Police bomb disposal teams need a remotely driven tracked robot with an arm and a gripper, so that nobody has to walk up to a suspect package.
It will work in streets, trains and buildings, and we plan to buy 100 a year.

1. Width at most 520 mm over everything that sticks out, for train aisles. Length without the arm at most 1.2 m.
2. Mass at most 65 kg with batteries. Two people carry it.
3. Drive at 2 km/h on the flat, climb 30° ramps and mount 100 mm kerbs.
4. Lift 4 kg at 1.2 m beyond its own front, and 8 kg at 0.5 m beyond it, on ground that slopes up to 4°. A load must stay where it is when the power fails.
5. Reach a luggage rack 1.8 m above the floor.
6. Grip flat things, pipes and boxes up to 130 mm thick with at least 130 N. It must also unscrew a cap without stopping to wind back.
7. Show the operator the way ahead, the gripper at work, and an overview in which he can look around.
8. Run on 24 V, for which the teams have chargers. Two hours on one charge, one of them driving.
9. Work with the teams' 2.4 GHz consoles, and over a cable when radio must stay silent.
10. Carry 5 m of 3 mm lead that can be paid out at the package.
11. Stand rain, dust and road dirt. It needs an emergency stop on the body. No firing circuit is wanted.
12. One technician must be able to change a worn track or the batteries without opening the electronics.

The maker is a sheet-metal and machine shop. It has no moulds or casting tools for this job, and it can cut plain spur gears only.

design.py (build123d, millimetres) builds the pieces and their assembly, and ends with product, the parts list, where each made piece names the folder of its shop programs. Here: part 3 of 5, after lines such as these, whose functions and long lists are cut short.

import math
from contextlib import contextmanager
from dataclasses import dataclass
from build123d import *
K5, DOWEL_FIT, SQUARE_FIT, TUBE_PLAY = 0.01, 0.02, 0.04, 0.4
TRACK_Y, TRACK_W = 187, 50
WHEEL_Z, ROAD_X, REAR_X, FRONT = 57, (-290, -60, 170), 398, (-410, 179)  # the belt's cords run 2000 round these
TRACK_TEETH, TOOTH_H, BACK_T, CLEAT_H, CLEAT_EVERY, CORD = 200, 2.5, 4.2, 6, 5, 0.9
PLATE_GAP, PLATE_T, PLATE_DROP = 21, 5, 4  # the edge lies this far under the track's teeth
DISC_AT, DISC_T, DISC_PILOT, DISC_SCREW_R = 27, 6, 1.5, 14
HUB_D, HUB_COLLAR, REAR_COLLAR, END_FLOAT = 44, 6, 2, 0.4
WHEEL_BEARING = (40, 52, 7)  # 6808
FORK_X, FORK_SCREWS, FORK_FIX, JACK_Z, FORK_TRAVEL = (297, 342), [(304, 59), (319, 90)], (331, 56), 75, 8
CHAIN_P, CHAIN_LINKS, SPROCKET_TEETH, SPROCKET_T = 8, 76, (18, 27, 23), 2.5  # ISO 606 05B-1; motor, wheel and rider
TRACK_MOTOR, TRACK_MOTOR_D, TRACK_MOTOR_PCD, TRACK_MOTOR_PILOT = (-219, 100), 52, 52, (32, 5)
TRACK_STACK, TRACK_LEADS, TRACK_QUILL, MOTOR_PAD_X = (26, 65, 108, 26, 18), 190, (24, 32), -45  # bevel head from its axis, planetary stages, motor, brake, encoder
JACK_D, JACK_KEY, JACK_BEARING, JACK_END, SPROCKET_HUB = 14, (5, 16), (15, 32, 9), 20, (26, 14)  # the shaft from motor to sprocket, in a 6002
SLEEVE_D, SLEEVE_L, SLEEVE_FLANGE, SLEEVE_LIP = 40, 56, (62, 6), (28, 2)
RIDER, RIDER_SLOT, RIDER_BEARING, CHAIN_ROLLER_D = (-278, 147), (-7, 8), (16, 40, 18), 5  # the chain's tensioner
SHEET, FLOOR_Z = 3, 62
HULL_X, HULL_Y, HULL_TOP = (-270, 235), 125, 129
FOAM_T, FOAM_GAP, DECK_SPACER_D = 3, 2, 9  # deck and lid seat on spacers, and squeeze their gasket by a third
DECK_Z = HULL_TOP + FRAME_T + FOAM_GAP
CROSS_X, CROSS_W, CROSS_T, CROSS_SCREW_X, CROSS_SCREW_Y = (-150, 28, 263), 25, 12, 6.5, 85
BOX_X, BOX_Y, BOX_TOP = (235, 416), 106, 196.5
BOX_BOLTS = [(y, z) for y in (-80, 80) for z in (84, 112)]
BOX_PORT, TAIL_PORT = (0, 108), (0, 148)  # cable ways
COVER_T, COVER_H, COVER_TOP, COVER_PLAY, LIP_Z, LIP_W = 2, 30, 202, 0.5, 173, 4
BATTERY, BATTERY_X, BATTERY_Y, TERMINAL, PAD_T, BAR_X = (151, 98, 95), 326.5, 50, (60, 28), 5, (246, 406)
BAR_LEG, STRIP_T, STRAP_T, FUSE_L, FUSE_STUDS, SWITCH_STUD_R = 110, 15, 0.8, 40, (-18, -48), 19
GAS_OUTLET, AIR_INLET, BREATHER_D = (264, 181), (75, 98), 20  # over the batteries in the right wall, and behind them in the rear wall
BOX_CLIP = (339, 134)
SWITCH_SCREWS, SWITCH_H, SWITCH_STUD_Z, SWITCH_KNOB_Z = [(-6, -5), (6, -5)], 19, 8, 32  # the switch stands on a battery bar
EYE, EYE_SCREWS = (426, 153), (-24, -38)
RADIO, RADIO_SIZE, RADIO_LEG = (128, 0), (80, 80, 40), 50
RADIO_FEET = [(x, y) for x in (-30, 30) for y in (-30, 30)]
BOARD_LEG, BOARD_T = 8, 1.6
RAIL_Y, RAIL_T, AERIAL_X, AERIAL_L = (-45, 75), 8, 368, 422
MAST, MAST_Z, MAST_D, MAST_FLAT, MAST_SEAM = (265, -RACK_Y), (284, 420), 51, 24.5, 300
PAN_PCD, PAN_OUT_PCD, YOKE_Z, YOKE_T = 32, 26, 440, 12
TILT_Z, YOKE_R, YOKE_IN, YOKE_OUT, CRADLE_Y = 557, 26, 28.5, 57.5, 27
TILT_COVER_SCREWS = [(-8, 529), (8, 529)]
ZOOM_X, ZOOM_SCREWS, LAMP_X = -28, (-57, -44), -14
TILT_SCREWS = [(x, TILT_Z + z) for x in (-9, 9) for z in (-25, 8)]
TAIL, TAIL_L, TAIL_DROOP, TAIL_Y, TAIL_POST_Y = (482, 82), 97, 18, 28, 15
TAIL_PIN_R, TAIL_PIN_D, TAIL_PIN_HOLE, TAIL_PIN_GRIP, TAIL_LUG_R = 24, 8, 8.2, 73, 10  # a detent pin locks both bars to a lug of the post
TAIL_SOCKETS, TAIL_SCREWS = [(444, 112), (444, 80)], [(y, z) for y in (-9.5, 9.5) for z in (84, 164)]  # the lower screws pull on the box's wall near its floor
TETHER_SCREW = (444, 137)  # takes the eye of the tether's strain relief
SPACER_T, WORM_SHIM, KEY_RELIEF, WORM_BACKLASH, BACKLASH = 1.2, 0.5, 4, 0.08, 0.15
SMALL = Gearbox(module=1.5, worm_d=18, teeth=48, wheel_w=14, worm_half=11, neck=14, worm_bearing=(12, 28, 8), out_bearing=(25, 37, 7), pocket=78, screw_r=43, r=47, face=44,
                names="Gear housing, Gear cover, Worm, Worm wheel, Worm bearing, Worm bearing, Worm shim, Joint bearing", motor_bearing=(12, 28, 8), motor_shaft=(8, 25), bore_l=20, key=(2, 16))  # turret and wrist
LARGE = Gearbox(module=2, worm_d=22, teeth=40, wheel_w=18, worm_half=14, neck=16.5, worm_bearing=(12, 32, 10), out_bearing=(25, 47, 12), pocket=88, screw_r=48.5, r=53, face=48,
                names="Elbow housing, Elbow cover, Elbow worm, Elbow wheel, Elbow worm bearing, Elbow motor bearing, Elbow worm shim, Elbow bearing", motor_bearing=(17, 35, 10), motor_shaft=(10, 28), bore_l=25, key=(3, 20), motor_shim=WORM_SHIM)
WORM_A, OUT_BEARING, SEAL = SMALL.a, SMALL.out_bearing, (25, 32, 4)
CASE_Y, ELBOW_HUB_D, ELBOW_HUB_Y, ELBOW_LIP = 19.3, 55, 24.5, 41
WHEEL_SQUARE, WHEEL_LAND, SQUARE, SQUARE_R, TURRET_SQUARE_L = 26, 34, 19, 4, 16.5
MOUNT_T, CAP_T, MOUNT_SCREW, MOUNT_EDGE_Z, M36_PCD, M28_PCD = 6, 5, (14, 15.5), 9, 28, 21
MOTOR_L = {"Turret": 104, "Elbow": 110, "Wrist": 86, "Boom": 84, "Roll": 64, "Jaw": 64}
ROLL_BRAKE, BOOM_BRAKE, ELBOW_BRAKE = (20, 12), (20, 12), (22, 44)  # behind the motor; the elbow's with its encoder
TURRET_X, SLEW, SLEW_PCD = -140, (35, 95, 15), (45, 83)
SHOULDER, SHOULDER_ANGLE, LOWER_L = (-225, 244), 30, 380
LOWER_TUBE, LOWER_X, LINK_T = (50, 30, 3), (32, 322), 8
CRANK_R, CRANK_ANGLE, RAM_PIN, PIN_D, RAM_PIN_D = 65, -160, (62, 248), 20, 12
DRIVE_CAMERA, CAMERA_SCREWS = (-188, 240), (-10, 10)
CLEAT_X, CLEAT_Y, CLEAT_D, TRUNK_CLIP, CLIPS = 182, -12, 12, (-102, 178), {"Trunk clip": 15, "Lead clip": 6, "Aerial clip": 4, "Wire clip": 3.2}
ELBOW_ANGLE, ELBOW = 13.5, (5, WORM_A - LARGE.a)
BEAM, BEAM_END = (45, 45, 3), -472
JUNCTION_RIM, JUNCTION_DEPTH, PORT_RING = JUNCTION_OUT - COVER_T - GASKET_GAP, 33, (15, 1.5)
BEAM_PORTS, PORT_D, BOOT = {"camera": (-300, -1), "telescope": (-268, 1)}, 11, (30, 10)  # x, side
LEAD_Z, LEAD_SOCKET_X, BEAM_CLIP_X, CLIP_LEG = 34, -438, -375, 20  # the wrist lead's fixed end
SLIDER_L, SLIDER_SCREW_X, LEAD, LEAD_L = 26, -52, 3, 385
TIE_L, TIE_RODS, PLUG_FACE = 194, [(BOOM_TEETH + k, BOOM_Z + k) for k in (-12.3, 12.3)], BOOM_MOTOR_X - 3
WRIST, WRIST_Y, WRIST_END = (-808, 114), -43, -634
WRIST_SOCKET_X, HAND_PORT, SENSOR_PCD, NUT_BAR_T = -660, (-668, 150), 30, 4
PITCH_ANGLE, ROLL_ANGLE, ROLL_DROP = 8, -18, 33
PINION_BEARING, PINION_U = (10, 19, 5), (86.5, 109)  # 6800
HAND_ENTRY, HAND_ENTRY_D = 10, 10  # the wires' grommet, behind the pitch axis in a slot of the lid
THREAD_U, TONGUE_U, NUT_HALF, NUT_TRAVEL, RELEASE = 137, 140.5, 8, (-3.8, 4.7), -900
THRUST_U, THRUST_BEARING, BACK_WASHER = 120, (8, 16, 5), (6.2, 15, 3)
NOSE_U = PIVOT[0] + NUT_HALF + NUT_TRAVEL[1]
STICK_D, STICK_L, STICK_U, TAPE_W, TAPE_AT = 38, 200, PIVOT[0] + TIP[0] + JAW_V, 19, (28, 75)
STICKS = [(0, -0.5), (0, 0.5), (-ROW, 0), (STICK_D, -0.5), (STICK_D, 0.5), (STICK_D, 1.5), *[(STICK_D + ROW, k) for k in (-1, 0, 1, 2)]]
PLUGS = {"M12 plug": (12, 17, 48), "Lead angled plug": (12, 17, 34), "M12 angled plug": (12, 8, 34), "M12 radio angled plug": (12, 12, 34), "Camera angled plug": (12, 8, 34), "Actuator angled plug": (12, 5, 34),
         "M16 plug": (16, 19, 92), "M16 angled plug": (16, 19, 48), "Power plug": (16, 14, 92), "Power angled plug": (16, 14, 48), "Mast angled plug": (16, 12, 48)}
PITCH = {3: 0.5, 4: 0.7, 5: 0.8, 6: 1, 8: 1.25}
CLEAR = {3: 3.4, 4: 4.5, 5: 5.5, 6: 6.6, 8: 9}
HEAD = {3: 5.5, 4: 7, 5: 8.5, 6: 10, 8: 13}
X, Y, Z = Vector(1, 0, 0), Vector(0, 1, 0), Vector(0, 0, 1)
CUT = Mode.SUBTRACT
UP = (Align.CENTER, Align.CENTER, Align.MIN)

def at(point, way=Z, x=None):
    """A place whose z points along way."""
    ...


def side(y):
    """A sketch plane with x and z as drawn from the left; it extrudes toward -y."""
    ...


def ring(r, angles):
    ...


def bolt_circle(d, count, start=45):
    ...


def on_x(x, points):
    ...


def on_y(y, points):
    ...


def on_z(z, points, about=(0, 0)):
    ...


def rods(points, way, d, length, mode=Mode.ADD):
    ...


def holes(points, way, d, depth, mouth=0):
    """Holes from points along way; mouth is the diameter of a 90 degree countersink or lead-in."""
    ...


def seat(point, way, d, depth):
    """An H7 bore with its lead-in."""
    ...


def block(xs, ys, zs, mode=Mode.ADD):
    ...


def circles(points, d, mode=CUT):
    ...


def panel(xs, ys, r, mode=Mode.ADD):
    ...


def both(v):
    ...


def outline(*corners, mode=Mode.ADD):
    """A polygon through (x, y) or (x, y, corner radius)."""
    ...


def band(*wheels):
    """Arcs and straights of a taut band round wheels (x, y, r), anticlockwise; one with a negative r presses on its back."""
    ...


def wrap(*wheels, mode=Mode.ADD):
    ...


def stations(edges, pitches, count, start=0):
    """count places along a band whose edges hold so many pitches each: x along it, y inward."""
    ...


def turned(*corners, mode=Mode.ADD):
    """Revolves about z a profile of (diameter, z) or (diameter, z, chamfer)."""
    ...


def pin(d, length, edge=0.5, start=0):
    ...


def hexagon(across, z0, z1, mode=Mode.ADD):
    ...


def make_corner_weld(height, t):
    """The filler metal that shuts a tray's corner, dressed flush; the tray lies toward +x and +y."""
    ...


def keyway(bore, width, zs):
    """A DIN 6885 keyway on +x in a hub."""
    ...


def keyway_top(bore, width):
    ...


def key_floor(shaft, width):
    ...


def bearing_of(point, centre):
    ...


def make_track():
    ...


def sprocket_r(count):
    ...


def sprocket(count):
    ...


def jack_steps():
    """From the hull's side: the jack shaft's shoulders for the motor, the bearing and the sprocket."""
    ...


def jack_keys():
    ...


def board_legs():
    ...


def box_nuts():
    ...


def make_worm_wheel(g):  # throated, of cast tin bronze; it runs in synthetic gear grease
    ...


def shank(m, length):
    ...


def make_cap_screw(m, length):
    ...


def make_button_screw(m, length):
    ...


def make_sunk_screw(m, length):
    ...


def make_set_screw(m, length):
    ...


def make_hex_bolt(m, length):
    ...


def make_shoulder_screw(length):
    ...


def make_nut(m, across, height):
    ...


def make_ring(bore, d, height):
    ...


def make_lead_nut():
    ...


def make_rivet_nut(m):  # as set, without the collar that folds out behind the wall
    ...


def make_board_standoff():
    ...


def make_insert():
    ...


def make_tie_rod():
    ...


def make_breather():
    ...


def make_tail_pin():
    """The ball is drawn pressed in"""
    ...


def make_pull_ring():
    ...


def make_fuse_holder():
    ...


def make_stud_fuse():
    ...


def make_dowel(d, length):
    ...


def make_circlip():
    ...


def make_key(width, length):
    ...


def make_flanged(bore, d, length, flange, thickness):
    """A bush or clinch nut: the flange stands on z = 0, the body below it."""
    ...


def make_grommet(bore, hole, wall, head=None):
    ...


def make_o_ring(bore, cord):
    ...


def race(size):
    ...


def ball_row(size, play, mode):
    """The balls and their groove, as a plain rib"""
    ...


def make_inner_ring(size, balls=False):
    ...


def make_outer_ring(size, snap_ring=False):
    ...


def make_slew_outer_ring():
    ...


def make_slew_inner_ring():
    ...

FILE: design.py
def chain_wheels(grow=0):
    return (*FRONT, sprocket_r(SPROCKET_TEETH[1]) + grow), (*TRACK_MOTOR, sprocket_r(SPROCKET_TEETH[0]) + grow), (*RIDER, grow - sprocket_r(SPROCKET_TEETH[2]))

def chain_pins():
    """Each roller's place, from the top of the wheel's sprocket on."""
    edges = band(*chain_wheels())
    steps = [math.tau * sprocket_r(n) / n if n else CHAIN_P for n in (SPROCKET_TEETH[1], 0, SPROCKET_TEETH[0], 0, SPROCKET_TEETH[2], 0)]
    return [s.position for s in stations(edges, [e.length / step for e, step in zip(edges, steps)], CHAIN_LINKS)]


def make_chain():  # the link plates are drawn as two bands
    with BuildPart() as p:
        with BuildSketch(Plane.XY.offset(1.5), Plane.XY.offset(-3.4)):
            wrap(*chain_wheels(3.5))
            wrap(*chain_wheels(-3.5), mode=CUT)
        extrude(amount=1.9)
        with Locations(*chain_pins()):
            Cylinder(CHAIN_ROLLER_D / 2, 3)
    return p.part


def make_rider_sprocket():
    with BuildPart() as p:
        sprocket(SPROCKET_TEETH[2])
        pin(RIDER_BEARING[1], 12, start=-6)
        Cylinder(race(RIDER_BEARING) / 2 + 0.1, 12, mode=CUT)
        ball_row((*RIDER_BEARING[:2], 0), 0.05, CUT)
    return p.part


def make_track_motor():
    """The output's face lies on z = 0; gears, motor, brake and encoder follow each other along x."""
    half, (pilot, pilot_l), (quill, quill_l) = TRACK_MOTOR_D / 2, TRACK_MOTOR_PILOT, TRACK_QUILL
    with BuildPart() as p:
        with BuildSketch():
            RectangleRounded(TRACK_MOTOR_D, TRACK_MOTOR_D, 3)
        extrude(amount=-TRACK_MOTOR_D)
        for k, d in enumerate((TRACK_MOTOR_D - 0.5, 50, 44, 40), 2):
            rods([(0, 0, -half)], X, d, sum(TRACK_STACK[:k]))
        pin(pilot - 0.05, 2 * pilot_l, 0.3, -pilot_l)
        holes([(0, 0, pilot_l)], -Z, quill + 0.1, quill_l)
        holes(bolt_circle(TRACK_MOTOR_PCD, 4), -Z, 5, 10)
    return p.part


def make_track_quill():
    """The track motor's hollow output shaft."""
    (d, length), top = TRACK_QUILL, TRACK_MOTOR_PILOT[1]
    with BuildPart() as p:
        pin(d, length, 0.3, top - length)
        seat((0, 0, top), -Z, JACK_D, length)
        keyway(JACK_D, JACK_KEY[0], (top - length, top))
    return p.part


def make_gear_motor(d, length, boss, shaft, pcd, m, start, brake=None):
    """Gearbox, motor and the cap over encoder and brake, unless this stands behind it; the face lies on z = 0."""
    with BuildPart() as p:
        turned((0, -length), (d - 2, -length, 1), (d - 2, -0.85 * length), (d - 0.6, -0.85 * length), (d - 0.6, -0.42 * length), (d, -0.42 * length), (d, 0, 0.4),
               (boss - 0.05, 0), (boss - 0.05, 2, 0.3), (shaft + 0.1, 2), (shaft + 0.1, -8), (0, -8))
        holes(bolt_circle(pcd, 4, start), -Z, m, 8)
        if brake:
            rods([(0, 0, -length)], -Z, *brake)
    return p.part


def make_motor_shaft(d, length, flats=(), key=()):
    with BuildPart() as p:
        pin(d, length + 8, 0.4, -8)
        for s in flats:
            block((s * (d / 2 - 0.5), s * d), both(d), (2.2, length), CUT)
        if key:
            block((0, keyway_top(d, key[0]) - 0.2), both(key[0] / 2), (length - 1 - key[1], length - 1))
    return p.part


def make_actuator_case():
    """About the rear pin; the ram points to -x."""
    with BuildPart() as p:
        with BuildSketch(side(0)):
            panel((-58, -14), (-19, 43), 14)
        extrude(amount=24, both=True)
        with BuildSketch(side(0)):
            wrap((-20, 0, 11), (0, 0, 11))
            Circle(RAM_PIN_D / 2 + 0.02, mode=CUT)
        extrude(amount=19.5, both=True)
        rods([(-50, 0, 0)], -X, 34, 162)
        rods([(-37, -24, 22)], -Y, 38, 80)
        holes([(-212, 0, 0)], X, 20.1, 170)
    return p.part


def make_actuator_ram():
    """About its eye."""
    with BuildPart() as p:
        rods([(-12, 0, 0)], X, 20, 190)
        holes([(0, -10, 0)], Y, RAM_PIN_D + 0.1, 20)
    return p.part


def make_lead_screw():
    with BuildPart() as p:
        turned((0, -LEAD_L), (12, -LEAD_L, 1), (12, 0), (8 + K5 / 2, 0), (8 + K5 / 2, 26.8), (6, 26.8), (6, 51, 0.4), (0, 51))
        block((2.5, 4), both(4), (33, 41), CUT)
    return p.part


def make_pan_actuator():
    with BuildPart() as p:
        turned((12, 0), (43.95, 0, 0.5), (43.95, 44, 0.5), (34.1, 44), (34.1, 36), (12, 36))
        holes(bolt_circle(PAN_PCD, 4), Z, 3, 8)
    return p.part


def make_pan_flange():
    with BuildPart() as p:
        turned((12, 36), (34, 36), (34, 48, 0.3), (12, 48))
        holes(on_z(48, bolt_circle(PAN_OUT_PCD, 4)), -Z, 3, 9)
    return p.part


def tilt_motor_holes():
    return [(z - TILT_Z, x) for x, z in TILT_SCREWS]


def make_tilt_motor():
    with BuildPart() as p:
        with BuildSketch():
            panel((-31.5, 14.5), both(16), 3)
        extrude(amount=-25)
        rods([(-31.5, 0, -12.5)], -X, 24.4, 36)
        rods([(0, 0)], Z, 10, 0.8)
        holes([(0, 0, -8)], Z, 6.1, 9)
        holes(tilt_motor_holes(), -Z, 3, 6)
        back = [(z - TILT_Z, x, -26) for x, z in TILT_COVER_SCREWS]
        rods(back, Z, 6, 1)
        holes(back, Z, 3, 7)
    return p.part


def make_box_camera(length, width, height, r, screws):
    """A sealed camera or lamp that looks along -x and stands on z = 0."""
    with BuildPart() as p:
        Box(length, width, height, align=UP)
        fillet(p.edges().filter_by(Axis.X), r)
        fillet(p.edges().group_by(Axis.X)[0] + p.edges().group_by(Axis.X)[-1], min(r / 2, 5))
        holes([(-length / 2, 0, height / 2)], X, min(width, height) - 14, 2, min(width, height) - 11)
        holes([(x, 0) for x in screws], Z, 4, 8)
    return p.part


def make_arm_camera():
    """Camera and lamp in one head."""
    body = make_box_camera(76, 56, 38, 16, CAMERA_SCREWS)
    with BuildPart() as p:
        add(body)
        rods([(8, 4, 54)], X, 40, 42)
        fillet(p.edges().group_by(Axis.X)[-1], 9)
        rods([(50, 4, 54)], X, 11, 12)
        holes([(8, 4, 54)], X, 30, 2)
    return p.part


def make_zoom_camera(screws):
    body = make_box_camera(88, 40, 66, 4, screws)
    with BuildPart() as p:
        add(body)
        rods([(44, 0, 30)], X, 12, 12)
    return p.part


def make_hand_camera():
    body = make_box_camera(48, 46, 32, 6, [0])
    with BuildPart() as p:
        add(body)
        with BuildSketch(Plane.YZ.offset(24)):  # the back cover lies in a rim, with its screws
            panel(both(19), (4, 28), 3)
        extrude(amount=-1.2, mode=CUT)
        rods([(24, y, z) for y in both(15) for z in (8, 24)], -X, 4.5, 2)
        holes([(x, 12) for x in CAMERA_SCREWS], Z, CLEAR[4], 32)
        holes([(x, 12, 32) for x in CAMERA_SCREWS], -Z, 7.5, 4)
    return p.part


def make_mast_lamp():
    body = make_box_camera(46, 40, 38, 10, CAMERA_SCREWS)
    with BuildPart() as p:
        add(body)
        with BuildSketch(Plane((23, 0, 19), Y, X)):  # its gland
            RegularPolygon(5.5, 6, major_radius=False)
        extrude(amount=4)
        rods([(27, 0, 19)], X, 8, 4)
    return p.part


def make_drive_camera():
    with BuildPart() as p:
        rods([(-26, 0, 28)], X, 42, 52)
        fillet(p.edges().filter_by(GeomType.CIRCLE), 4)
        rods([(15, 0, 28)], X, 44, 6)  # the back cap's ring
        block(both(16), both(7), (0, 10))
        rods([(26, 0, 28)], X, 12, 12)
        holes([(-26, 0, 28)], X, 28, 2, 31)
        holes([(x, 0) for x in CAMERA_SCREWS], Z, 4, 8)
    return p.part


def make_radio():
    with BuildPart() as p:
        Box(*RADIO_SIZE, align=UP)
        fillet(p.edges().filter_by(Axis.Z), 6)
        with Locations(*[(0, y, RADIO_SIZE[2]) for y in range(-30, 31, 10)]):
            Box(RADIO_SIZE[0], 5, 8, mode=CUT)
        rods([(-24, -RADIO_SIZE[1] / 2, 13)], -Y, 12, 12)
        rods([(20, RADIO_SIZE[1] / 2, 13)], Y, 6.3, 8)
        holes(RADIO_FEET, Z, 4, 8)
    return p.part


def make_standoff(length, stud_l):
    with BuildPart() as p:
        hexagon(8, 0, length)
        rods([(0, 0, length)], Z, 4, stud_l)
        holes([(0, 0)], Z, 4, 10)
    return p.part


def make_aerial():
    with BuildPart() as p:
        turned((0, -16), (12, -16), (12, 0), (17, 0), (17, 16), (21, 18), (21, 50), (20, 52), (20, AERIAL_L, 2), (0, AERIAL_L))
    return p.part


def stud(x, y, z, way=Z):
    """An M5 terminal with its nut, over the room for a ring lug."""
    rods([(x, y, z)], way, 5, 6)
    rods([Vector(x, y, z) + 1.5 * way], way, 8, 4)


def make_battery():
    with BuildPart() as p:
        Box(*BATTERY, align=UP)
        fillet(p.edges().filter_by(Axis.Z), 3)
        for y in both(TERMINAL[1]):
            rods([(TERMINAL[0], y, BATTERY[2])], Z, 11, 4)
            stud(TERMINAL[0], y, BATTERY[2] + 4)
    return p.part


def make_battery_strap():
    """Round the battery's middle, with a slack bight on each side of the clamp bar"""
    a, h = BATTERY[1] / 2, BATTERY[2]
    with BuildPart() as p:
        with BuildSketch(Plane.YZ):
            for t, mode in ((STRAP_T, Mode.ADD), (0, CUT)):
                half = [(a + t, -t), (a + t, h + t), (a - 12, h + 13 + t, 8), (20, h + 13 + t, 6), (13 - t, h + t)]
                outline(*half, *[(-c[0], *c[1:]) for c in reversed(half)], mode=mode)
        extrude(amount=10, both=True)
    return p.part


def make_main_switch():
    """Stands on z = 0."""
    with BuildPart() as p:
        block(both(12), both(12), (0, SWITCH_H))
        pin(8, SWITCH_KNOB_Z + 10, 1)
        for x, y in ring(SWITCH_STUD_R, (0, -90)):
            block((x - 8, x + 8), (y - 8, y + 8), (SWITCH_STUD_Z - 4, SWITCH_STUD_Z))
            stud(x, y, SWITCH_STUD_Z)
        holes(SWITCH_SCREWS, Z, 4, 8)
    return p.part


def make_switch_knob():
    with BuildPart() as p:
        turned((7.97, 0), (20, 0, 1), (20, 13, 3), (0, 13), (0, 10), (7.97, 10))
    return p.part


def make_stop_button():
    with BuildPart() as p:
        turned((0, -34), (15, -34), (15, -9.5), (16, -9.5), (16, 0), (20, 0), (20, 5), (14, 5), (14, 13), (30, 13, 1), (30, 27, 4), (0, 27))
    return p.part


def make_socket(m, flange):
    """A round panel socket: its thread below z = 0, the coupling thread above the flange."""
    with BuildPart() as p:
        turned((0, -6), (m, -6, 0.5), (m, 0), (flange, 0), (flange, 3, 0.8), (m, 3), (m, 12), (m - 3, 12), (m - 3, 5), (0, 5))
    return p.part


def make_plug(m, d, length):
    with BuildPart() as p:
        turned((m, 0), (d, 0, 0.5), (d, 0.3 * length, 0.5), (d - 3, 0.3 * length), (d - 3, 0.34 * length), (d - 1, 0.34 * length), (d - 1, 0.72 * length), (0.6 * d, length), (0, length), (0, 8), (m, 8))
        if m == 16:  # the band that clamps the boot
            pin(0.75 * d, 5, 0.5, length - 6)
    return p.part


def make_angled_plug(m, d, reach):
    """The cable leaves along +x, 20 above the mouth."""
    with BuildPart() as p:
        turned((m, 0), (d, 0, 0.5), (d, 11), (d - 1, 11), (d - 1, 20 + d / 2, 2), (0, 20 + d / 2), (0, 8), (m, 8))
        with Locations(at((0, 0, 20), X)):
            Cone(d / 2 - 1, d / 2 - 3, reach, align=UP)
    return p.part


def make_clip(d):
    with BuildPart() as p:
        with BuildSketch(side(0)):
            with Locations((-5, 0)):
                Rectangle(d / 2 + 11, 1.6, align=Align.MIN)
            with Locations((d / 2 + 6, d / 2 + 0.8)):
                Circle(d / 2 + 0.8)
                Circle(d / 2, mode=CUT)
        extrude(amount=5, both=True)
        holes([(0, 0)], Z, CLEAR[4], 2)
    return p.part


def make_gland(m, bore, length):
    with BuildPart() as p:
        turned((bore, -length), (m, -length), (m, 5.5), (m + 4, 5.5), (m + 4, m + 5), (m, m + 9), (bore, m + 9))
        hexagon(m + 3, 0, 3.5)
        holes([(0, 0)], Z, bore, 4)
    return p.part


def make_wing_knob():
    with BuildPart() as p:
        turned((0, -15.6), (5.5, -15.6, 0.3), (5.5, -14), (8, -14, 0.3), (8, 0), (15, 0), (17, 14), (0, 14))
        with BuildSketch(Plane.XY.offset(10)):
            wrap((-17, 0, 4), (0, -1, 9), (17, 0, 4), (0, 1, 9))
        extrude(amount=11)
        fillet(p.edges().group_by(Axis.Z)[-1], 2.5)
    return p.part


def make_thumb_screw():
    with BuildPart() as p:
        turned(*shank(4, 8), (4, 0), (13, 0), (13, 16), (26, 16, 2), (26, 38, 4), (0, 38))
    return p.part


def make_lock_knob():
    with BuildPart() as p:
        turned((6, 0), (16, 0), (16, 10), (28, 10, 2), (28, 26, 4), (0, 26), (0, 12), (6, 12))
    return p.part


def make_training_bundle():
    """Ten painted wooden sticks, glued together."""
    with BuildPart() as p:
        with BuildSketch():
            circles([(u, row * STICK_D) for u, row in STICKS], STICK_D + 0.4, Mode.ADD)
        extrude(amount=STICK_L / 2, both=True)
    return p.part


def make_bundle_tape():
    rim = [(STICKS[k][0], STICKS[k][1] * STICK_D) for k in (2, 0, 6, 9, 5)]
    with BuildPart() as p:
        with BuildSketch():
            wrap(*[(*c, STICK_D / 2 + 0.6) for c in rim])
            wrap(*[(*c, STICK_D / 2 + 0.2) for c in rim], mode=CUT)
        extrude(amount=TAPE_W / 2, both=True)
    return p.part


def make_angle_sensor():
    with BuildPart() as p:
        with BuildSketch():
            SlotOverall(SENSOR_PCD + 9, 24)
            circles(bolt_circle(SENSOR_PCD, 2, 0), CLEAR[3])
        extrude(amount=4)
        pin(22, 14, 1, -5)
    return p.part


# ======== Parts list
ALU, SHEET_ALU, STRONG_ALU = "aluminium 6061-T6", "aluminium 5052-H32", "aluminium 7075-T6"
STAINLESS, ALLOY, BRONZE, ACETAL, EPDM = "stainless steel 303", "alloy steel 42CrMo4", "phosphor bronze", "acetal (POM)", "rubber EPDM"
GREY, BLACK, YELLOW = "#555a58 paint", "#1d1f26 anodised aluminium", "#e8b818 plastic"
MADE = {name: (material, finish) for material, finish, names in (
    (SHEET_ALU, GREY, "Hull tub, Deck frame, Hull lid, Battery box, Battery lid, Lid lip, Hatch"),
    (ALU, GREY, "Outer plate, Inner plate, Deck, Beam, Head bracket, Turret cheek, Elbow housing, Elbow cover"),
    (SHEET_ALU, BLACK, "Battery bar, Tilt cover, Boom gear lid, Hand lid, Junction lid"),
    (ALU, BLACK, "Cross member, Plate post, Fork cheek, Fork block, Road hub, Rear hub, Drive hub, Drive pulley, Motor sleeve, Tail post, Tail bar, Tail axle, Rack bar, Tool rail, Aerial rail, "
                 "Mast clamp, Pan housing, Pan cap, Pan table, Yoke base, Tilt housing, Yoke arm, Camera cradle, Gear housing, Gear cover, Motor plate, Turret base, Lower tube, Tube plug, Elbow cap, "
                 "Junction box, Saddle, Outer tube, Inner tube, Boom gear case, Motor tube, Wrist block, Wrist tube, Wrist cap, Hand body, Hand motor plate, Roll case, Nose block, Motor tube plug, Sensor cover, "
                 "Locating post, Rider post, Clamp cap, Tool cleat, Worm cap, Stay block, Lead stay"),
    (STRONG_ALU, BLACK, "Left crank, Right crank, Elbow cheek, Rack post, Mast post, Wrist shaft, Roll spindle, Claw plate, Finger link"),
    (ALU, "anodised aluminium", "Rack foot, Tail knuckle"),
    (STRONG_ALU, "#77787a anodised aluminium", "Jaw"),
    (STAINLESS, "stainless steel", "Handle post, Shoulder pin, Turret shaft"),
    ("stainless steel 304", "stainless steel", "Handle, Lifting eye, Nut bar, Wheel spacer"),
    (ALLOY, "blackened steel", "Roll pinion, Roll gear, Boom gear, Jaw screw"),  # all 42CrMo4 is bought quenched and tempered, 30 HRC
    (ALLOY, "zinc steel", "Anchor pin, Crank pin, Elbow shaft, Jack shaft"),
    (ALLOY, "polished steel", "Worm, Elbow worm"),
    ("wear steel 450 HB", "blackened steel", "Finger"),
    ("steel C45", "zinc steel", "Wheel sprocket, Motor sprocket"),
    (BRONZE, "bronze", "Jaw nut"),
    (ACETAL, "#26252b plastic", "Road disc, Front disc, Roller, Track guide, Tail roller, Pin spacer, Cable cleat, Ramp shoe, Track rail, Rail spacer"),
    (ACETAL, "#45464a plastic", "Lead reel"),
    (ACETAL, "white plastic", "Guide bush, Nut carrier"),
    (EPDM, "black rubber", "Junction gasket, Motor pad, Battery pad, Battery frame, Jaw pad, Mast buffer"),
    ("foam", "black foam", "Deck gasket, Lid gasket, Battery strip"),
    ("FR4", "green", "Power board, Track board, Control board"),
) for name in names.split(", ")}
SCREWS = {"Cap screw": ("ISO4762", make_cap_screw), "Button screw": ("ISO7380", make_button_screw), "Sunk screw": ("ISO10642", make_sunk_screw),
          "Set screw": ("ISO4026", make_set_screw), "Hex bolt": ("ISO4017", make_hex_bolt)}
pieces = {name: {"folder": name.lower().replace(" ", "_"), "material": material, "finish": finish} for name, (material, finish) in MADE.items()}
stock = {}


def buy(name, shape, sold_as, finish="stainless steel", **words):
    stock[name], pieces[name] = shape, {"bought": sold_as, "finish": finish, **words}


def thread(d, z0, z1, points=((0, 0),), male=False, pitch=None):
    return [{"male": male, "d": d, "pitch": pitch or PITCH[d], "from": [x, y, z0], "to": [x, y, z1]} for x, y in points]


pieces["Jaw screw"]["threads"] = thread(8, THREAD_U, NOSE_U - 0.5, male=True)
pieces["Jaw nut"]["threads"] = thread(8, -NUT_HALF, NUT_HALF)


def buy_bearing(name, size, sold_as, grams, snap_ring=False):
    buy(f"{name} inner ring", make_inner_ring(size, snap_ring), sold_as, "steel", material="bearing steel", grams=0.4 * grams)
    buy(f"{name} outer ring", make_outer_ring(size, snap_ring), sold_as, "steel", material="bearing steel", grams=0.6 * grams)


def buy_motor(axis, d, rating, grams, brake=None, g=SMALL):
    name, length = f"{axis} motor", MOTOR_L[axis]
    boss, (shaft, shaft_l), pcd, m, start = {36: (20, g.motor_shaft, M36_PCD, 3, 0), 28: (13, (6, 24), M28_PCD, 3, 45)}[d]
    end = dict(flats=[-1, 1]) if d == 28 else dict(key=g.key)
    sold_as = f"planetary gear motor {d} mm, 24 V, {rating}"
    buy(name, make_gear_motor(d, length, boss, shaft, pcd, m, start, brake), sold_as, "grey zinc steel", material="steel", grams=grams, threads=thread(m, 0, -8, bolt_circle(pcd, 4, start)))
    buy(f"{name} shaft", make_motor_shaft(shaft, shaft_l, **end), sold_as, "steel", material="steel", grams=shaft ** 2 / 5)

def buy_parts():
    steel, brass, plastic, case = dict(material="stainless steel"), dict(material="brass"), dict(material="plastic"), dict(material="aluminium")
    buy_bearing("Wheel bearing", WHEEL_BEARING, "ball bearing 6808-2RS NR, 40 x 52 x 7, with snap ring", 34, True)
    buy_bearing("Joint bearing", OUT_BEARING, "BEARING 6805", 22)
    buy_bearing("Elbow bearing", LARGE.out_bearing, "ball bearing 6005-2RS, 25 x 47 x 12", 80)
    buy_bearing("Worm bearing", SMALL.worm_bearing, "angular contact ball bearing 7001 A, 12 x 28 x 8", 21)
    buy_bearing("Elbow worm bearing", LARGE.worm_bearing, "angular contact ball bearing 7201 B, 40 degrees, 12 x 32 x 10", 36)
    buy_bearing("Elbow motor bearing", LARGE.motor_bearing, "angular contact ball bearing 7003 A, 17 x 35 x 10", 40)
    buy_bearing("Jack bearing", JACK_BEARING, "ball bearing 6002-2RS, 15 x 32 x 9", 30)
    buy_bearing("Pinion bearing", PINION_BEARING, "BEARING 6800", 5)
    buy_bearing("Screw bearing", (8, 22, 7), "BEARING 608", 12)
    slew = "crossed roller bearing RU66, 35 x 95 x 15, sealed"
    buy("Turret bearing outer ring", make_slew_outer_ring(), slew, "blackened steel", material="bearing steel", grams=371)
    buy("Turret bearing inner ring", make_slew_inner_ring(), slew, "blackened steel", material="bearing steel", grams=249, threads=thread(4, SLEW[2], 0, bolt_circle(SLEW_PCD[0], 8)))
    track = "right-angle planetary gear motor 52 mm, 24 V, 11.5 A, 35:1, 160 rpm, 10.5 N m, 17.5 N m at 19 A, hollow shaft 14, spring brake, encoder"
    buy("Track motor", make_track_motor(), track, "grey zinc steel", material="steel", grams=2250, threads=thread(5, 0, -10, bolt_circle(TRACK_MOTOR_PCD, 4)))
    buy("Track motor shaft", make_track_quill(), track, "steel", material="steel", grams=70)
    rider = f"idler sprocket 05B-1, {SPROCKET_TEETH[2]} teeth, on a sealed ball bearing, bore {RIDER_BEARING[0]}"
    buy("Rider sprocket", make_rider_sprocket(), rider, "zinc steel", material="steel", grams=80)
    buy("Rider inner ring", make_inner_ring(RIDER_BEARING, True), rider, "steel", material="bearing steel", grams=40)
    buy_motor("Turret", 36, "30 W, 120 rpm, 2 N m, spring brake, multiturn absolute encoder", 440)
    buy_motor("Elbow", 36, "70 W, 54 rpm, 8 N m, spring brake, multiturn absolute encoder", 700, ELBOW_BRAKE, LARGE)
    buy_motor("Wrist", 36, "30 W, 120 rpm, 2 N m, spring brake", 380)
    buy_motor("Boom", 28, "35 W, 500 rpm, 0.6 N m, spring brake for 0.3 N m at the output, multiturn absolute encoder", 260, BOOM_BRAKE)
    buy_motor("Roll", 28, "15 W, 20 rpm, 5.3 N m, spring brake, encoder", 210, ROLL_BRAKE)
    buy_motor("Jaw", 28, "20 W, 66 rpm, 2 N m, encoder", 170)
    actuator = "electric linear actuator 24 V, 5000 N, 8 mm/s idle, 5 mm/s and 3 A at full load, stroke 110, self-locking, with potentiometer and end switches"
    buy("Actuator case", make_actuator_case(), actuator, BLACK, grams=1350, **case)
    buy("Actuator ram", make_actuator_ram(), actuator, grams=280, **steel)
    lead = "lead screw Tr12x3 with round bronze nut, ends machined"
    buy("Lead screw", make_lead_screw(), lead, grams=285, threads=thread(6, 41, 51, male=True), **steel)
    buy("Lead nut", make_lead_nut(), lead, "bronze", material="bronze", grams=50,
        threads=[{"male": False, "d": 4, "pitch": PITCH[4], "from": [11 * s, 0, 11], "to": [6 * s, 0, 11]} for s in (-1, 1)])
    pan = "hollow-shaft gear motor 44 mm, 24 V, 7.5 rpm, 1.5 N m, with output bearing and end switches at 170 degrees each way"
    buy("Pan motor", make_pan_actuator(), pan, grams=210, threads=thread(3, 0, 8, bolt_circle(PAN_PCD, 4)), **case)
    buy("Pan motor flange", make_pan_flange(), pan, grams=40, threads=thread(3, 48, 39, bolt_circle(PAN_OUT_PCD, 4)), **steel)
    tilt = "worm gear motor 24 V 10 rpm, 1 N m, 46 x 32, short 6 mm shaft"
    buy("Tilt motor", make_tilt_motor(), tilt, "zinc steel", material="zinc", grams=150, threads=thread(3, 0, -6, tilt_motor_holes()) + thread(3, -26, -19, [(z - TILT_Z, x) for x, z in TILT_COVER_SCREWS]))
    buy("Tilt motor shaft", make_motor_shaft(6, 11, [-1]), tilt, "steel", material="steel", grams=5)
    buy("Track", make_track(), f"endless timing belt 50 T10/{10 * TRACK_TEETH} with steel cords, 2400 N working pull, rubber backing and {TRACK_TEETH // CLEAT_EVERY} cleats", "#6b6965 rubber", material="rubber", grams=860)
    for name, g, grams in (("Worm wheel", SMALL, 325), ("Elbow wheel", LARGE, 582)):  # a throat takes a hob of the worm's size, fed in radially: a gear maker's part
        buy(name, make_worm_wheel(g), f"throated worm wheel, CuSn12, module {g.module}, {g.teeth} teeth, one start, right hand, square bore {WHEEL_SQUARE}", "bronze", material="bronze", grams=grams)
    buy("Chain", make_chain(), f"roller chain 05B-1, {CHAIN_LINKS} links", "blackened steel", material="steel", grams=110)
    buy("Shaft seal", make_ring(*SEAL), "shaft seal G 25 x 32 x 4 NBR", "black rubber", material="rubber NBR", grams=2)
    buy("Shoulder bush", make_flanged(20.04, 23.04, LINK_T, 30, 1.5), "flanged bronze bush 20 x 23 x 9.5", "bronze", material="bronze", grams=12)
    buy("Screw bush", make_ring(8.04, 10.03, 10), "bronze bush 8 x 10 x 10", "bronze", material="bronze", grams=3)
    buy("Back washer", make_ring(*BACK_WASHER), "bronze thrust washer 6.2 x 15 x 3", "bronze", material="bronze", grams=4)
    thrust, (bore, d, height) = "thrust ball bearing F8-16M, 8 x 16 x 5", THRUST_BEARING
    buy("Thrust bearing seat", make_ring(bore + 0.2, d, 1.5), thrust, "steel", material="bearing steel", grams=1.5)
    buy("Thrust bearing race", make_ring(bore, d - 0.2, height - 1.5), thrust, "steel", material="bearing steel", grams=2.5)
    buy("Worm shim", make_ring(24, 27.9, WORM_SHIM), "bearing shim 24 x 28, from a set of 0.3 to 0.7", "steel", material="steel", grams=0.6)
    buy("Elbow worm shim", make_ring(26, 31.9, WORM_SHIM), "bearing shim 26 x 32, from a set of 0.3 to 0.7", "steel", material="steel", grams=1)
    buy("Elbow motor shim", make_ring(29, 34.9, WORM_SHIM), "bearing shim 29 x 35 x 0.5", "steel", material="steel", grams=1)
    buy("Pinion bush", make_flanged(10.04, 13.03, 2.8, 14, 3.8), "flanged bronze bush 10 x 13 x 6.6", "bronze", material="bronze", grams=4)
    for name, height, t in (("Tub", HULL_TOP - FLOOR_Z, SHEET), ("Box", BOX_TOP - FLOOR_Z, SHEET), ("Lid", COVER_H, COVER_T)):
        buy(f"{name} weld", make_corner_weld(height, t), f"TIG filler ER5356, seam of {height:g} mm", GREY, material=SHEET_ALU, grams=round(height * t * t / 350, 1))
    buy("Circlip", make_circlip(), "external circlip DIN 471 25 x 1.2", "blackened steel", material="spring steel", grams=2, flexible=True)
    for width, length in ((6, 32), JACK_KEY, (4, 8)):
        buy(f"Key {width}x{length}", make_key(width, length), f"parallel key DIN 6885 A {width} x {width} x {length}", "steel", material="steel", grams=width * width * length / 140)
    for d, length in ((8, 28), (6, 16), (5, 26), (5, 18), (5, 10), (4, 18)):
        buy(f"Dowel {d}x{length}", make_dowel(d, length), f"hardened dowel pin {d} m6 x {length}, steel, ISO 8734", "steel", material="steel", grams=round(d * d * length / 162, 1))
    buy("Nut M8", make_nut(8, HEAD[8], 6.8), "ISO4032 M8")
    for m, height in ((3, 4), (6, 7), (8, 9.2)):
        buy(f"Lock nut M{m}", make_nut(m, HEAD[m], height), f"ISO10511 M{m}")
    for m in (4, 5):
        buy(f"Rivet nut M{m}", make_rivet_nut(m), f"blind rivet nut M{m}, countersunk, sheet 1.5-3.5", grams=0.35 * m, threads=thread(m, -4.5, -m - 5), **steel)
    buy("Insert M4", make_insert(), "INSERT M4x4", "brass")
    buy("Tie rod", make_tie_rod(), f"ROD M3x{TIE_L}")
    buy("Washer M8", make_ring(8.4, 16, 1.6), "ISO7089 M8")
    buy("Disc spring", make_ring(8.2, 16, 0.6), "disc spring DIN 2093 C, 16 x 8.2 x 0.4, 154 N", material="spring steel", grams=0.5, flexible=True)
    buy("Breather", make_breather(), "louvred vent plug M20x1.5 with flame gauze, 200 mm2 free", "black plastic", grams=6, threads=thread(BREATHER_D, 0, -6, male=True, pitch=1.5), **plastic)
    buy("Panel nut M20", make_nut(BREATHER_D, 24, 3), "panel nut M20x1.5", "nickel", grams=4, threads=thread(BREATHER_D, 0, 3, pitch=1.5), **brass)
    buy("Battery fuse", make_stud_fuse(), "sealed bolt-down fuse 32 V 50 A in a holder with M5 studs", "black plastic", grams=28, **plastic)
    buy("Charge fuse", make_fuse_holder(), "blade fuse 32 V 5 A in a sealed screw-down holder with 6.3 mm tabs", "black plastic", grams=14, **plastic)
    buy("Panel nut M12", make_nut(12, 15, 3), "panel nut M12x1.5", "nickel", grams=2, threads=thread(12, 0, 3, pitch=1.5), **brass)
    buy("Panel nut M16", make_nut(16, 19, 3), "panel nut M16x1", "nickel", grams=3, threads=thread(16, 0, 3, pitch=1), **brass)
    buy("Socket nut M12", make_nut(12, 15, 3), "panel nut M12x1", "nickel", grams=2, threads=thread(12, 0, 3, pitch=1), **brass)
    buy("Washer M6", make_ring(6.4, 12, 1.6), "ISO7089 M6")
    buy("Pin washer", make_ring(6.4, 25, 1.5), "mudguard washer 6.4 x 25 x 1.5", grams=5, **steel)
    buy("Wide washer", make_ring(6.4, 18, 1.5), "wide washer ISO 7093 6.4 x 18", grams=3, **steel)
    buy("Rider washer", make_ring(8.4, 22, 2), "wide washer 8.4 x 22 x 2", grams=5, **steel)
    buy("Deck spacer", make_ring(5.3, DECK_SPACER_D, FOAM_GAP), f"spacer ring 5.3 x {DECK_SPACER_D} x {FOAM_GAP}", grams=0.7, **steel)
    detent = f"detent pin {TAIL_PIN_D} x {TAIL_PIN_GRIP} with ring, stainless, 30 kN double shear"
    buy("Tail pin", make_tail_pin(), detent, grams=36, **steel)
    buy("Tail pin ring", make_pull_ring(), detent, grams=1.5, **steel)
    buy("Friction washer", make_ring(8.4, 24, 1), "fibre friction washer 8.4 x 24 x 1", "black plastic", grams=1, **plastic)
    buy("Wave washer", make_ring(8.4, 16, 0.5), "DIN137 M8")
    for length in (8, 10):
        buy(f"Shoulder screw 6x{length}", make_shoulder_screw(length), f"shoulder screw 6 x {length}, M5 x 6", grams=6, threads=thread(5, 0, -6, male=True), **steel)
    buy("Wing knob", make_wing_knob(), "wing knob 42 mm with dog-point stud M8 x 14", "black plastic", grams=22, threads=thread(8, 0, -14, male=True), **plastic)
    buy("Thumb screw", make_thumb_screw(), "thumb knob 26 mm with stud M4 x 8", "#d8362e plastic", grams=16, threads=thread(4, 0, -8, male=True), **plastic)
    buy("Wrist knob", make_lock_knob(), "round knob 28 mm with M6 bush", "black plastic", grams=14, threads=thread(6, 0, 12), **plastic)
    buy("Clinch nut", make_flanged(5, 6.4, 0.9, 8.7, 2), "CLINCH M5")
    buy("Board standoff", make_board_standoff(), "blind clinch standoff M3, 5.4 x 11", grams=1.6, threads=thread(3, SHEET + BOARD_LEG, SHEET + BOARD_LEG - 6), **steel)
    buy("Battery standoff", make_nut(4, 7, BAR_LEG), f"hexagon standoff M4 x {BAR_LEG}", grams=31, threads=thread(4, 0, 12) + thread(4, BAR_LEG, BAR_LEG - 12), **steel)
    for name, length, stud_l in (("Radio", RADIO_LEG, 6), ("Clip", CLIP_LEG, 10)):
        buy(f"{name} standoff", make_standoff(length, stud_l), f"hexagon standoff M4 x {length}, male and female", grams=0.38 * length, threads=thread(4, 0, 10) + thread(4, length, length + stud_l, male=True), **steel)
    buy("Hull grommet", make_grommet(16, 20, 2 * SHEET), "rubber grommet 20 x 16 x 6", "black rubber", material="rubber", grams=2)
    buy("Beam grommet", make_grommet(8, PORT_D, BEAM[2]), "rubber grommet 11 x 8 x 3", "black rubber", material="rubber", grams=1)
    buy("Beam boot", make_grommet(8, PORT_D, BEAM[2], BOOT), "domed rubber grommet 11 x 8 x 3, head 30", "black rubber", material="rubber", grams=7)
    buy("Port ring", make_o_ring(*PORT_RING), "ORING 15x1.5", "black rubber")
    buy("Hand grommet", make_grommet(6, HAND_ENTRY_D, 2, (20, 2)), "split rubber grommet 10 x 6 x 2, head 20", "black rubber", material="rubber", grams=1)
    buy("Switch grommet", make_grommet(7.8, 14, COVER_T), "rubber grommet 14 x 8 x 2", "black rubber", material="rubber", grams=1)
    buy("Cable gland", make_gland(12, 5.2, 8), "brass cable gland M12x1.5, 3 to 7 mm", "nickel", grams=14, threads=thread(12, 0, -8, male=True, pitch=1.5), **brass)
    buy("Wire gland", make_gland(8, 4.8, 12), "brass cable gland M8, long thread, 3 to 5 mm", "nickel", grams=8, threads=thread(8, 0, -12, male=True), **brass)
    buy("Mast gland", make_gland(8, 3.5, 12), "brass cable gland M8, long thread, 2 to 3.5 mm", "nickel", grams=8, threads=thread(8, 0, -12, male=True), **brass)
    for name, d in CLIPS.items():
        buy(name, make_clip(d), f"nylon P-clip {d} mm for M4", "black plastic", grams=d / 8, **plastic)
    buy("Battery", make_battery(), "sealed lead battery 12 V 14 Ah, 151 x 98 x 95, M5 terminals", "dark grey plastic", material="ABS", grams=4200)
    buy("Battery strap", make_battery_strap(), "battery lifting strap, polyester webbing 20 mm", "black fabric", material="webbing", grams=8, flexible=True)
    switch = "sealed rotary changeover switch 32 V DC 50 A, ignition protected, base mounted, M5 studs"
    buy("Main switch", make_main_switch(), switch, "black plastic", grams=45, threads=thread(4, 0, 8, SWITCH_SCREWS), **plastic)
    buy("Main switch knob", make_switch_knob(), "push-on control knob 20 mm", "black plastic", grams=4, **plastic)
    buy("Stop button", make_stop_button(), "emergency stop 16 mm, 30 mm head, twist release, 1 NC, 24 V 3 A", "red plastic", grams=22, threads=thread(16, 0, -9.5, male=True, pitch=1), **plastic)
    for name, m, insert in (("M12", 12, "17 pins, 1.5 A, solder cups"), ("Lead", 12, "17 pins, 1.5 A, potted leads"), ("Camera", 12, "8 pins, potted leads"), ("Actuator", 12, "5 pins, 4 A, potted leads"),
                            ("M16", 16, "19 pins, solder cups"), ("Power", 16, "14 pins, 3 A, solder cups"), ("Mast", 16, "12 pins, solder cups")):
        buy(f"{name} socket", make_socket(m, 16 if m == 12 else 26), f"M{m} panel socket, {insert}, rear thread M{m}x1", "nickel", grams=m,
            threads=thread(m, 0, -6, male=True, pitch=1) + thread(m, 4, 12, male=True, pitch=1), **brass)
    buy("Boom socket", make_socket(12, 16), "M12 panel socket, 8 pins, rear thread M12x1", "nickel", grams=12, threads=thread(12, 0, -6, male=True, pitch=1), **brass)
    for name, insert in (("Tail", "6 pins, key G"), ("Charger", "2 pins, 10 A, key B")):
        buy(f"{name} socket", make_socket(16, 26), f"push-pull panel socket, {insert}, potted leads, rear thread M16x1", "nickel", grams=16, threads=thread(16, 0, -6, male=True, pitch=1), **brass)
    for name, (m, pins, reach) in PLUGS.items():
        shape = make_angled_plug(m, m + 4, reach) if "angled" in name else make_plug(m, 15 if m == 12 else 23, reach)
        finish = "nickel" if m == 16 else YELLOW if "M12" in name else "black plastic"
        buy(name, shape, f"M{m} cable plug, {pins} pins, {'angled' if 'angled' in name else 'straight'}", finish, grams=17 if m == 12 else 55, threads=thread(m, 0, 8, pitch=1), **(plastic if m == 12 else brass))
    feet = thread(4, 0, 8, [(x, 0) for x in CAMERA_SCREWS])
    coupling = lambda a, b: [{"male": True, "d": 12, "pitch": 1, "from": a, "to": b}]
    zoom = [x - ZOOM_X for x in ZOOM_SCREWS]
    buy("Drive camera", make_drive_camera(), "sealed colour camera 12 V 2 W, 42 x 52", BLACK, grams=120, threads=feet + coupling([30, 0, 28], [38, 0, 28]), **case)
    buy("Arm camera", make_arm_camera(), "sealed colour camera with LED lamp 12 V 5 W", BLACK, grams=260, threads=feet, **case)
    buy("Hand camera", make_hand_camera(), "sealed colour camera 12 V 2 W, 48 x 46 x 32", GREY, grams=85, **case)
    buy("Zoom camera", make_zoom_camera(zoom), "sealed zoom camera 12 V 4 W with lamp output", BLACK, grams=330, threads=thread(4, 0, 8, [(x, 0) for x in zoom]) + coupling([48, 0, 30], [56, 0, 30]), **case)
    buy("Mast lamp", make_mast_lamp(), "sealed LED lamp 12 V 3 W", BLACK, grams=90, threads=feet, **case)
    buy("Radio", make_radio(), "sealed video and data radio with four-channel encoder, 12 V 10 W", BLACK, grams=380, threads=thread(4, 0, 8, RADIO_FEET) + coupling([-24, -44, 13], [-24, -52, 13]), **case)
    buy("Aerial", make_aerial(), "glass-fibre aerial 2.4 GHz with bulkhead stud", "#2a2b30 plastic", grams=170, threads=thread(12, 0, -16, male=True, pitch=1.5), **plastic)
    buy("Angle sensor", make_angle_sensor(), "touchless absolute encoder 22 mm, 12 V, RS-485", "black plastic", grams=12, **plastic)
    buy("Training bundle", make_training_bundle(), "inert wooden training dummy", "#e8443c paint", material="pine", grams=1100, prop=True)
    buy("Bundle tape", make_bundle_tape(), "cloth tape 19 mm", "#a9adb5 plastic", material="fabric", grams=3, prop=True, flexible=True)
    buy("Sensor magnet", make_dowel(6, 3), "MAGNET 6x3", "nickel")


# ======== Assembly, in the order in which it is done
def tilted(frame, point, angle):
    return frame * Pos(point[0], 0, point[1]) * Rot(0, angle, 0)


GROUND = Location()
LOWER = tilted(GROUND, SHOULDER, -SHOULDER_ANGLE)
ELBOW_BOX = tilted(LOWER, (LOWER_L, 0), SHOULDER_ANGLE + ELBOW_ANGLE)
UPPER = ELBOW_BOX * Pos(-ELBOW[0], 0, -ELBOW[1])
HAND = tilted(UPPER, WRIST, PITCH_ANGLE) * Pos(0, 0, -ROLL_DROP)
HAND_AXIS = HAND * at((0, 0, 0), -X, -Y)
CLAW = HAND * Rot(ROLL_ANGLE, 0, 0) * at((0, 0, 0), -X, -Y)
CLAW_FLAT = HAND * Rot(ROLL_ANGLE, 0, 0) * at((0, 0, 0), Y, -X)
TURRET_BOX = at((TURRET_X, 0, DECK_Z - CASE_Y), Y, -X)
WRIST_BOX = UPPER * Pos(WRIST[0], WRIST_Y, WRIST[1]) * Rot(0, 0, 180)
PAN = Pos(*MAST, 0)
TILT = PAN * Pos(0, 0, TILT_Z)
places, bodies, joins, joints, couples, loops, stops, drives, benches = {}, {"hull": []}, [], [], [], [], [], [], [[]]
sockets, plugs, clips = {}, {}, {}


def spot(frame, x=0, y=0, z=0):
    return [round(v, 3) for v in (frame * Pos(x, y, z)).position]


def along(frame, way=Z):
    return [round(v, 6) for v in (frame * Pos(way)).position - frame.position]


def note(piece, body, place):
    places.setdefault(piece, []).append(place)
    bodies.setdefault(body, []).append(f"{piece}-{len(places[piece])}")
    return bodies[body][-1]


def put(piece, body, *spots, way=None, travel=60, join=None, **words):
    """Adds copies, each from its own +z or from way; join is (copy, kind). Gives the last copy's name."""
    steps = {}
    for place in spots:
        copy = note(piece, body, place)
        steps.setdefault(tuple(along(place) if way is None else way), []).append(copy)
        if join:
            joins.append([copy, *join])
    benches[-1] += [{"put": names, "from": list(start), "travel": travel, **words} for start, names in steps.items()]
    return copy


def put_unit(*parts, way, travel=60, **words):
    """The fixed and the moving part of a bought unit, each (piece, body, place), in one step."""
    names = [note(*part) for part in parts]
    benches[-1].append({"put": names, "from": list(way), "travel": travel, **words})
    return names


@contextmanager
def bench(name, way, travel=150, **words):
    """What is put inside is built aside, and then goes in as one."""
    benches.append([])
    yield
    steps = benches.pop()
    benches[-1] += [{"group": name, "steps": steps}, {"put": [f"@{name}"], "from": list(way), "travel": travel, **words}]


def screws(kind, m, length, body, frame, points, way):
    """Screws whose heads bear at points and look along way."""
    # All go in with threadlocker, which also seals those that pass the hull; it is not listed
    name = f"{kind} M{m}x{length}"
    if name not in stock:
        buy(name, SCREWS[kind][1](m, length), f"{SCREWS[kind][0]} M{m}x{length}")
    return put(name, body, *[frame * at(p, way) for p in points], travel=length + 5)


def washed_screws(m, length, body, points, way, kind="Button screw"):
    put(f"Washer M{m}", body, *[at(p, way) for p in points], travel=10)
    screws(kind, m, length, body, GROUND, [Vector(p) + 1.6 * way for p in points], way)


def bearing(name, place, way, fixed, turning):
    """Inner rings are pressed on; outer rings slide into H7 seats, up to a shoulder or their snap ring."""
    return put_unit((f"{name} outer ring", fixed, place), (f"{name} inner ring", turning, place), way=way)


def press(*pairs):
    joins.extend([a, b, "press"] for a, b in pairs)


def joint(name, on, frame, way=Z, moves=None, kind="hinge", **words):
    joints.append({"name": name, "type": kind, "on": on, "moves": moves or name, "at": spot(frame), "axis": along(frame, way), **words})


def couple(follows, drive, between, **words):
    couples.append({"follows": follows, "drive": drive, "between": between, **words})


def drive(name, by, rated, peak, speed, **words):
    drives.append({"joint": name, "by": by, "rated": rated, "peak": peak, "speed": speed, **words})


def rivet_nuts(m, tube_copy, body, frame, points, way):
    put(f"Rivet nut M{m}", body, *[frame * at(p, way) for p in points], travel=15, join=(tube_copy, "crimp"))  # upset behind the wall


def put_socket(name, piece, body, place):
    sockets[name] = put(piece, body, place), place


def put_plug(name, piece, body):
    place = sockets[name][1] * Pos(0, 0, 4)
    reach = PLUGS[piece][2]
    plugs[name] = put(piece, body, place, travel=12), place * (at((reach, 0, 20), X) if "angled" in piece else Pos(0, 0, reach))


def put_clip(name, piece, body, place, screw=8):
    d = CLIPS[piece]
    clips[name] = {"by": put(piece, body, place, travel=20), "at": spot(place, d / 2 + 6, 0, d / 2 + 0.8), "along": along(place, Y)}
    screws("Button screw", 4, screw, body, place, [(0, 0, 1.6)], Z)


def upright(s, inner, thickness, frame=GROUND):
    """Stands a flat piece on side s, its inner face that far from the middle."""
    return frame * Location(side(inner + thickness if s > 0 else -inner))


def key_place(frame, shaft, width, z=0):
    return frame * at((key_floor(shaft, width), 0, z), X, Z)


def weld_corners(piece, sheet, frame, xs, half):
    for k, (x, y) in enumerate(((xs[0], -half), (xs[1], -half), (xs[1], half), (xs[0], half))):
        corner = frame * Pos(x, y) * Rot(0, 0, 90 * k)
        put(piece, "hull", corner, way=along(corner, (-X - Y).normalized()), travel=20, join=(sheet, "weld"))


def build_hull():
    floor, inside = Pos(0, 0, FLOOR_Z), FLOOR_Z + SHEET
    tub = put("Hull tub", "hull", floor)
    weld_corners("Tub weld", tub, floor, HULL_X, HULL_Y)
    put("Deck frame", "hull", Pos(0, 0, HULL_TOP), join=(tub, "weld"))
    put("Board standoff", "hull", *[Pos(x, y, FLOOR_Z) for x, y in board_legs()], way=-Z, join=(tub, "press"))
    with bench("battery box", X):
        box = put("Battery box", "hull", floor)
        weld_corners("Box weld", box, floor, BOX_X, BOX_Y)
        pad = put("Battery pad", "hull", Pos(0, 0, inside), travel=160, join=(box, "glue"))
        put("Battery frame", "hull", Pos(0, 0, inside + SHEET), travel=160, join=(pad, "glue"))
        for s in (-1, 1):
            put("Clinch nut", "hull", *[at(p, -s * Y) for p in on_y(s * (BOX_Y - SHEET), box_nuts())], travel=10, join=(box, "press"))
            put("Lifting eye", "hull", upright(s, BOX_Y, 4) * Pos(*EYE), way=s * Y)
            screws("Button screw", 5, 10, "hull", GROUND, [(EYE[0] + x, s * (BOX_Y + 4), EYE[1]) for x in EYE_SCREWS], s * Y)
        for vent in (at((GAS_OUTLET[0], BOX_Y, GAS_OUTLET[1]), Y, Z), at((BOX_X[1], *AIR_INLET), X)):
            put("Breather", "hull", vent)
            put("Panel nut M20", "hull", vent * at((0, 0, -SHEET), -Z), travel=10)
        put_clip("box", "Lead clip", "hull", at((BOX_CLIP[0], -BOX_Y, BOX_CLIP[1]), -Y, -Z), 6)
        put_clip("aerial", "Aerial clip", "hull", at((BOX_CLIP[0], BOX_Y, BOX_CLIP[1]), Y, -Z), 6)
        put("Tail post", "hull", GROUND, way=X)
        screws("Button screw", 6, 16, "hull", GROUND, on_x(BOX_X[1] - SHEET, TAIL_SCREWS), -X)
        screws("Button screw", 5, 8, "hull", GROUND, on_y(-TAIL_POST_Y, [TETHER_SCREW]), -Y)
    screws("Button screw", 6, 16, "hull", GROUND, on_x(BOX_X[0] + SHEET, BOX_BOLTS), X)
    put("Lock nut M6", "hull", *[at(p, -X) for p in on_x(BOX_X[0] - SHEET, BOX_BOLTS)], travel=20)
    put("Hull grommet", "hull", at((BOX_X[0] - SHEET, *BOX_PORT), X), travel=20)
    put("Cross member", "hull", *[Pos(x, 0, FLOOR_Z - CROSS_T / 2) for x in CROSS_X], way=-Z)
    screws("Button screw", 6, 12, "hull", GROUND, [(x, y, inside) for x in CROSS_X for y in both(CROSS_SCREW_Y)], Z)


def build_wheel(name, frame, kind, seat_z, collar):
    """A hub with what it carries and both bearings; gives the piece that the track lies on."""
    faces = (frame * Rot(180, 0, 0), frame)
    axle = put(kind, name, frame)
    if kind == "Drive hub":
        put("Key 6x32", name, key_place(frame, HUB_D, 6))
        put("Wheel sprocket", name, frame)
        rim = put("Drive pulley", name, *[f * Pos(0, 0, SPROCKET_T / 2) for f in faces], join=(axle, "press"))
    else:
        rim = put("Roller", name, *[f * Pos(0, 0, collar) for f in faces], join=(axle, "press"))
    rings = [bearing("Wheel bearing", f * at((0, 0, seat_z - END_FLOAT / 2), -Z), along(f), "hull", name) for f in faces]
    press(*[(inner, axle) for _, inner in rings])
    joint(name, "hull", frame)
    return rim


def put_disc(name, frame, out):
    face = frame * at((0, 0, out * DISC_AT), out * Z)
    put("Front disc" if "track" in name else "Road disc", name, face)
    screws("Button screw", 5, 12, name, face, [(0, y, DISC_T) for y in both(DISC_SCREW_R)], Z)


def build_track_drive(s, hand):
    """The motor lies along the hull's side; a jack shaft takes its torque out to the chain. Gives the motor and the shaft's place."""
    out, rotor = s * Y, f"{hand} motor"
    wall = at((TRACK_MOTOR[0], s * HULL_Y, TRACK_MOTOR[1]), out)
    shaft = wall * Rot(0, 0, -s * bearing_of(max(chain_pins(), key=lambda p: p.X), TRACK_MOTOR))
    put("Motor pad", "hull", Pos(MOTOR_PAD_X, s * (HULL_Y - SHEET - TRACK_MOTOR_D / 2), FLOOR_Z + SHEET), path=[[0, 0, 20], list(-25 * out), [0, 0, 100]], join=("Hull tub-1", "glue"))
    motor = put_unit(("Track motor", "hull", wall * Pos(0, 0, -SHEET)), ("Track motor shaft", rotor, shaft * Pos(0, 0, -SHEET)), way=-out, path=[list(-25 * out), [0, 0, 100]])
    with bench(f"{hand} motor sleeve", out):
        put("Motor sleeve", "hull", wall)  # bedded in sealant, which is not listed
        with bench(f"{hand} jack shaft", -out):
            jack = put("Jack shaft", rotor, shaft)
            _, inner = bearing("Jack bearing", shaft * Pos(0, 0, jack_steps()[1]), out, "hull", rotor)
            put("Key 5x16", rotor, *[key_place(shaft, JACK_D, JACK_KEY[0], z) for z in jack_keys()])
    screws("Cap screw", 5, 16, "hull", wall, on_z(SLEEVE_FLANGE[1], bolt_circle(TRACK_MOTOR_PCD, 4)), Z)
    press((inner, jack))
    joint(rotor, "hull", wall, -s * Z)
    return motor, shaft


def build_chain(s, hand, shaft):
    out, rotor, idler, width = s * Y, f"{hand} motor", f"{hand} rider", RIDER_BEARING[2]
    small = shaft * Pos(0, 0, TRACK_Y - HULL_Y)
    pinion = put("Motor sprocket", rotor, small)
    screws("Set screw", 4, 6, rotor, small, [(0, SPROCKET_HUB[0] / 2, SPROCKET_HUB[1] / 2)], Y)
    foot = at((RIDER[0], s * (TRACK_Y - PLATE_GAP), RIDER[1]), out)
    roller = min(chain_pins(), key=lambda p: math.dist((p.X, p.Y), RIDER))
    middle = foot * Pos(0, 0, PLATE_GAP) * Rot(0, 0, -s * bearing_of(roller, RIDER))
    with bench(f"{hand} tensioner", out):
        put("Rider post", "hull", foot)
        _, rider = put_unit(("Rider inner ring", "hull", middle * Pos(0, 0, -width / 2)), ("Rider sprocket", idler, middle), way=out)
        put("Rider washer", "hull", middle * Pos(0, 0, width / 2))
        screws("Button screw", 8, 12, "hull", middle, [(0, 0, width / 2 + 2)], Z)
    put("Rider washer", "hull", foot * at((0, 0, -PLATE_T), -Z), travel=10)
    screws("Hex bolt", 8, 20, "hull", foot, [(0, 0, -PLATE_T - 2)], -Z)  # set from ahead of the deck, with the track on
    chain = put("Chain", "hull", Location(side(s * TRACK_Y)), in_place="threaded")  # closed with its connecting link
    joint(idler, "hull", middle, -s * Z)
    wheel = f"Wheel sprocket-{len(places['Wheel sprocket'])}"
    couple(rotor, f"{hand} track", [pinion, wheel], belt=chain)
    couple(idler, f"{hand} track", [rider, wheel], belt=chain, crossed=True)


def fork_screws(y, way):
    lower, upper = on_y(y, FORK_SCREWS)
    put("Wide washer", "hull", at(upper, way), travel=10)
    screws("Button screw", 6, 20, "hull", GROUND, [lower, Vector(upper) + 1.5 * way], way)
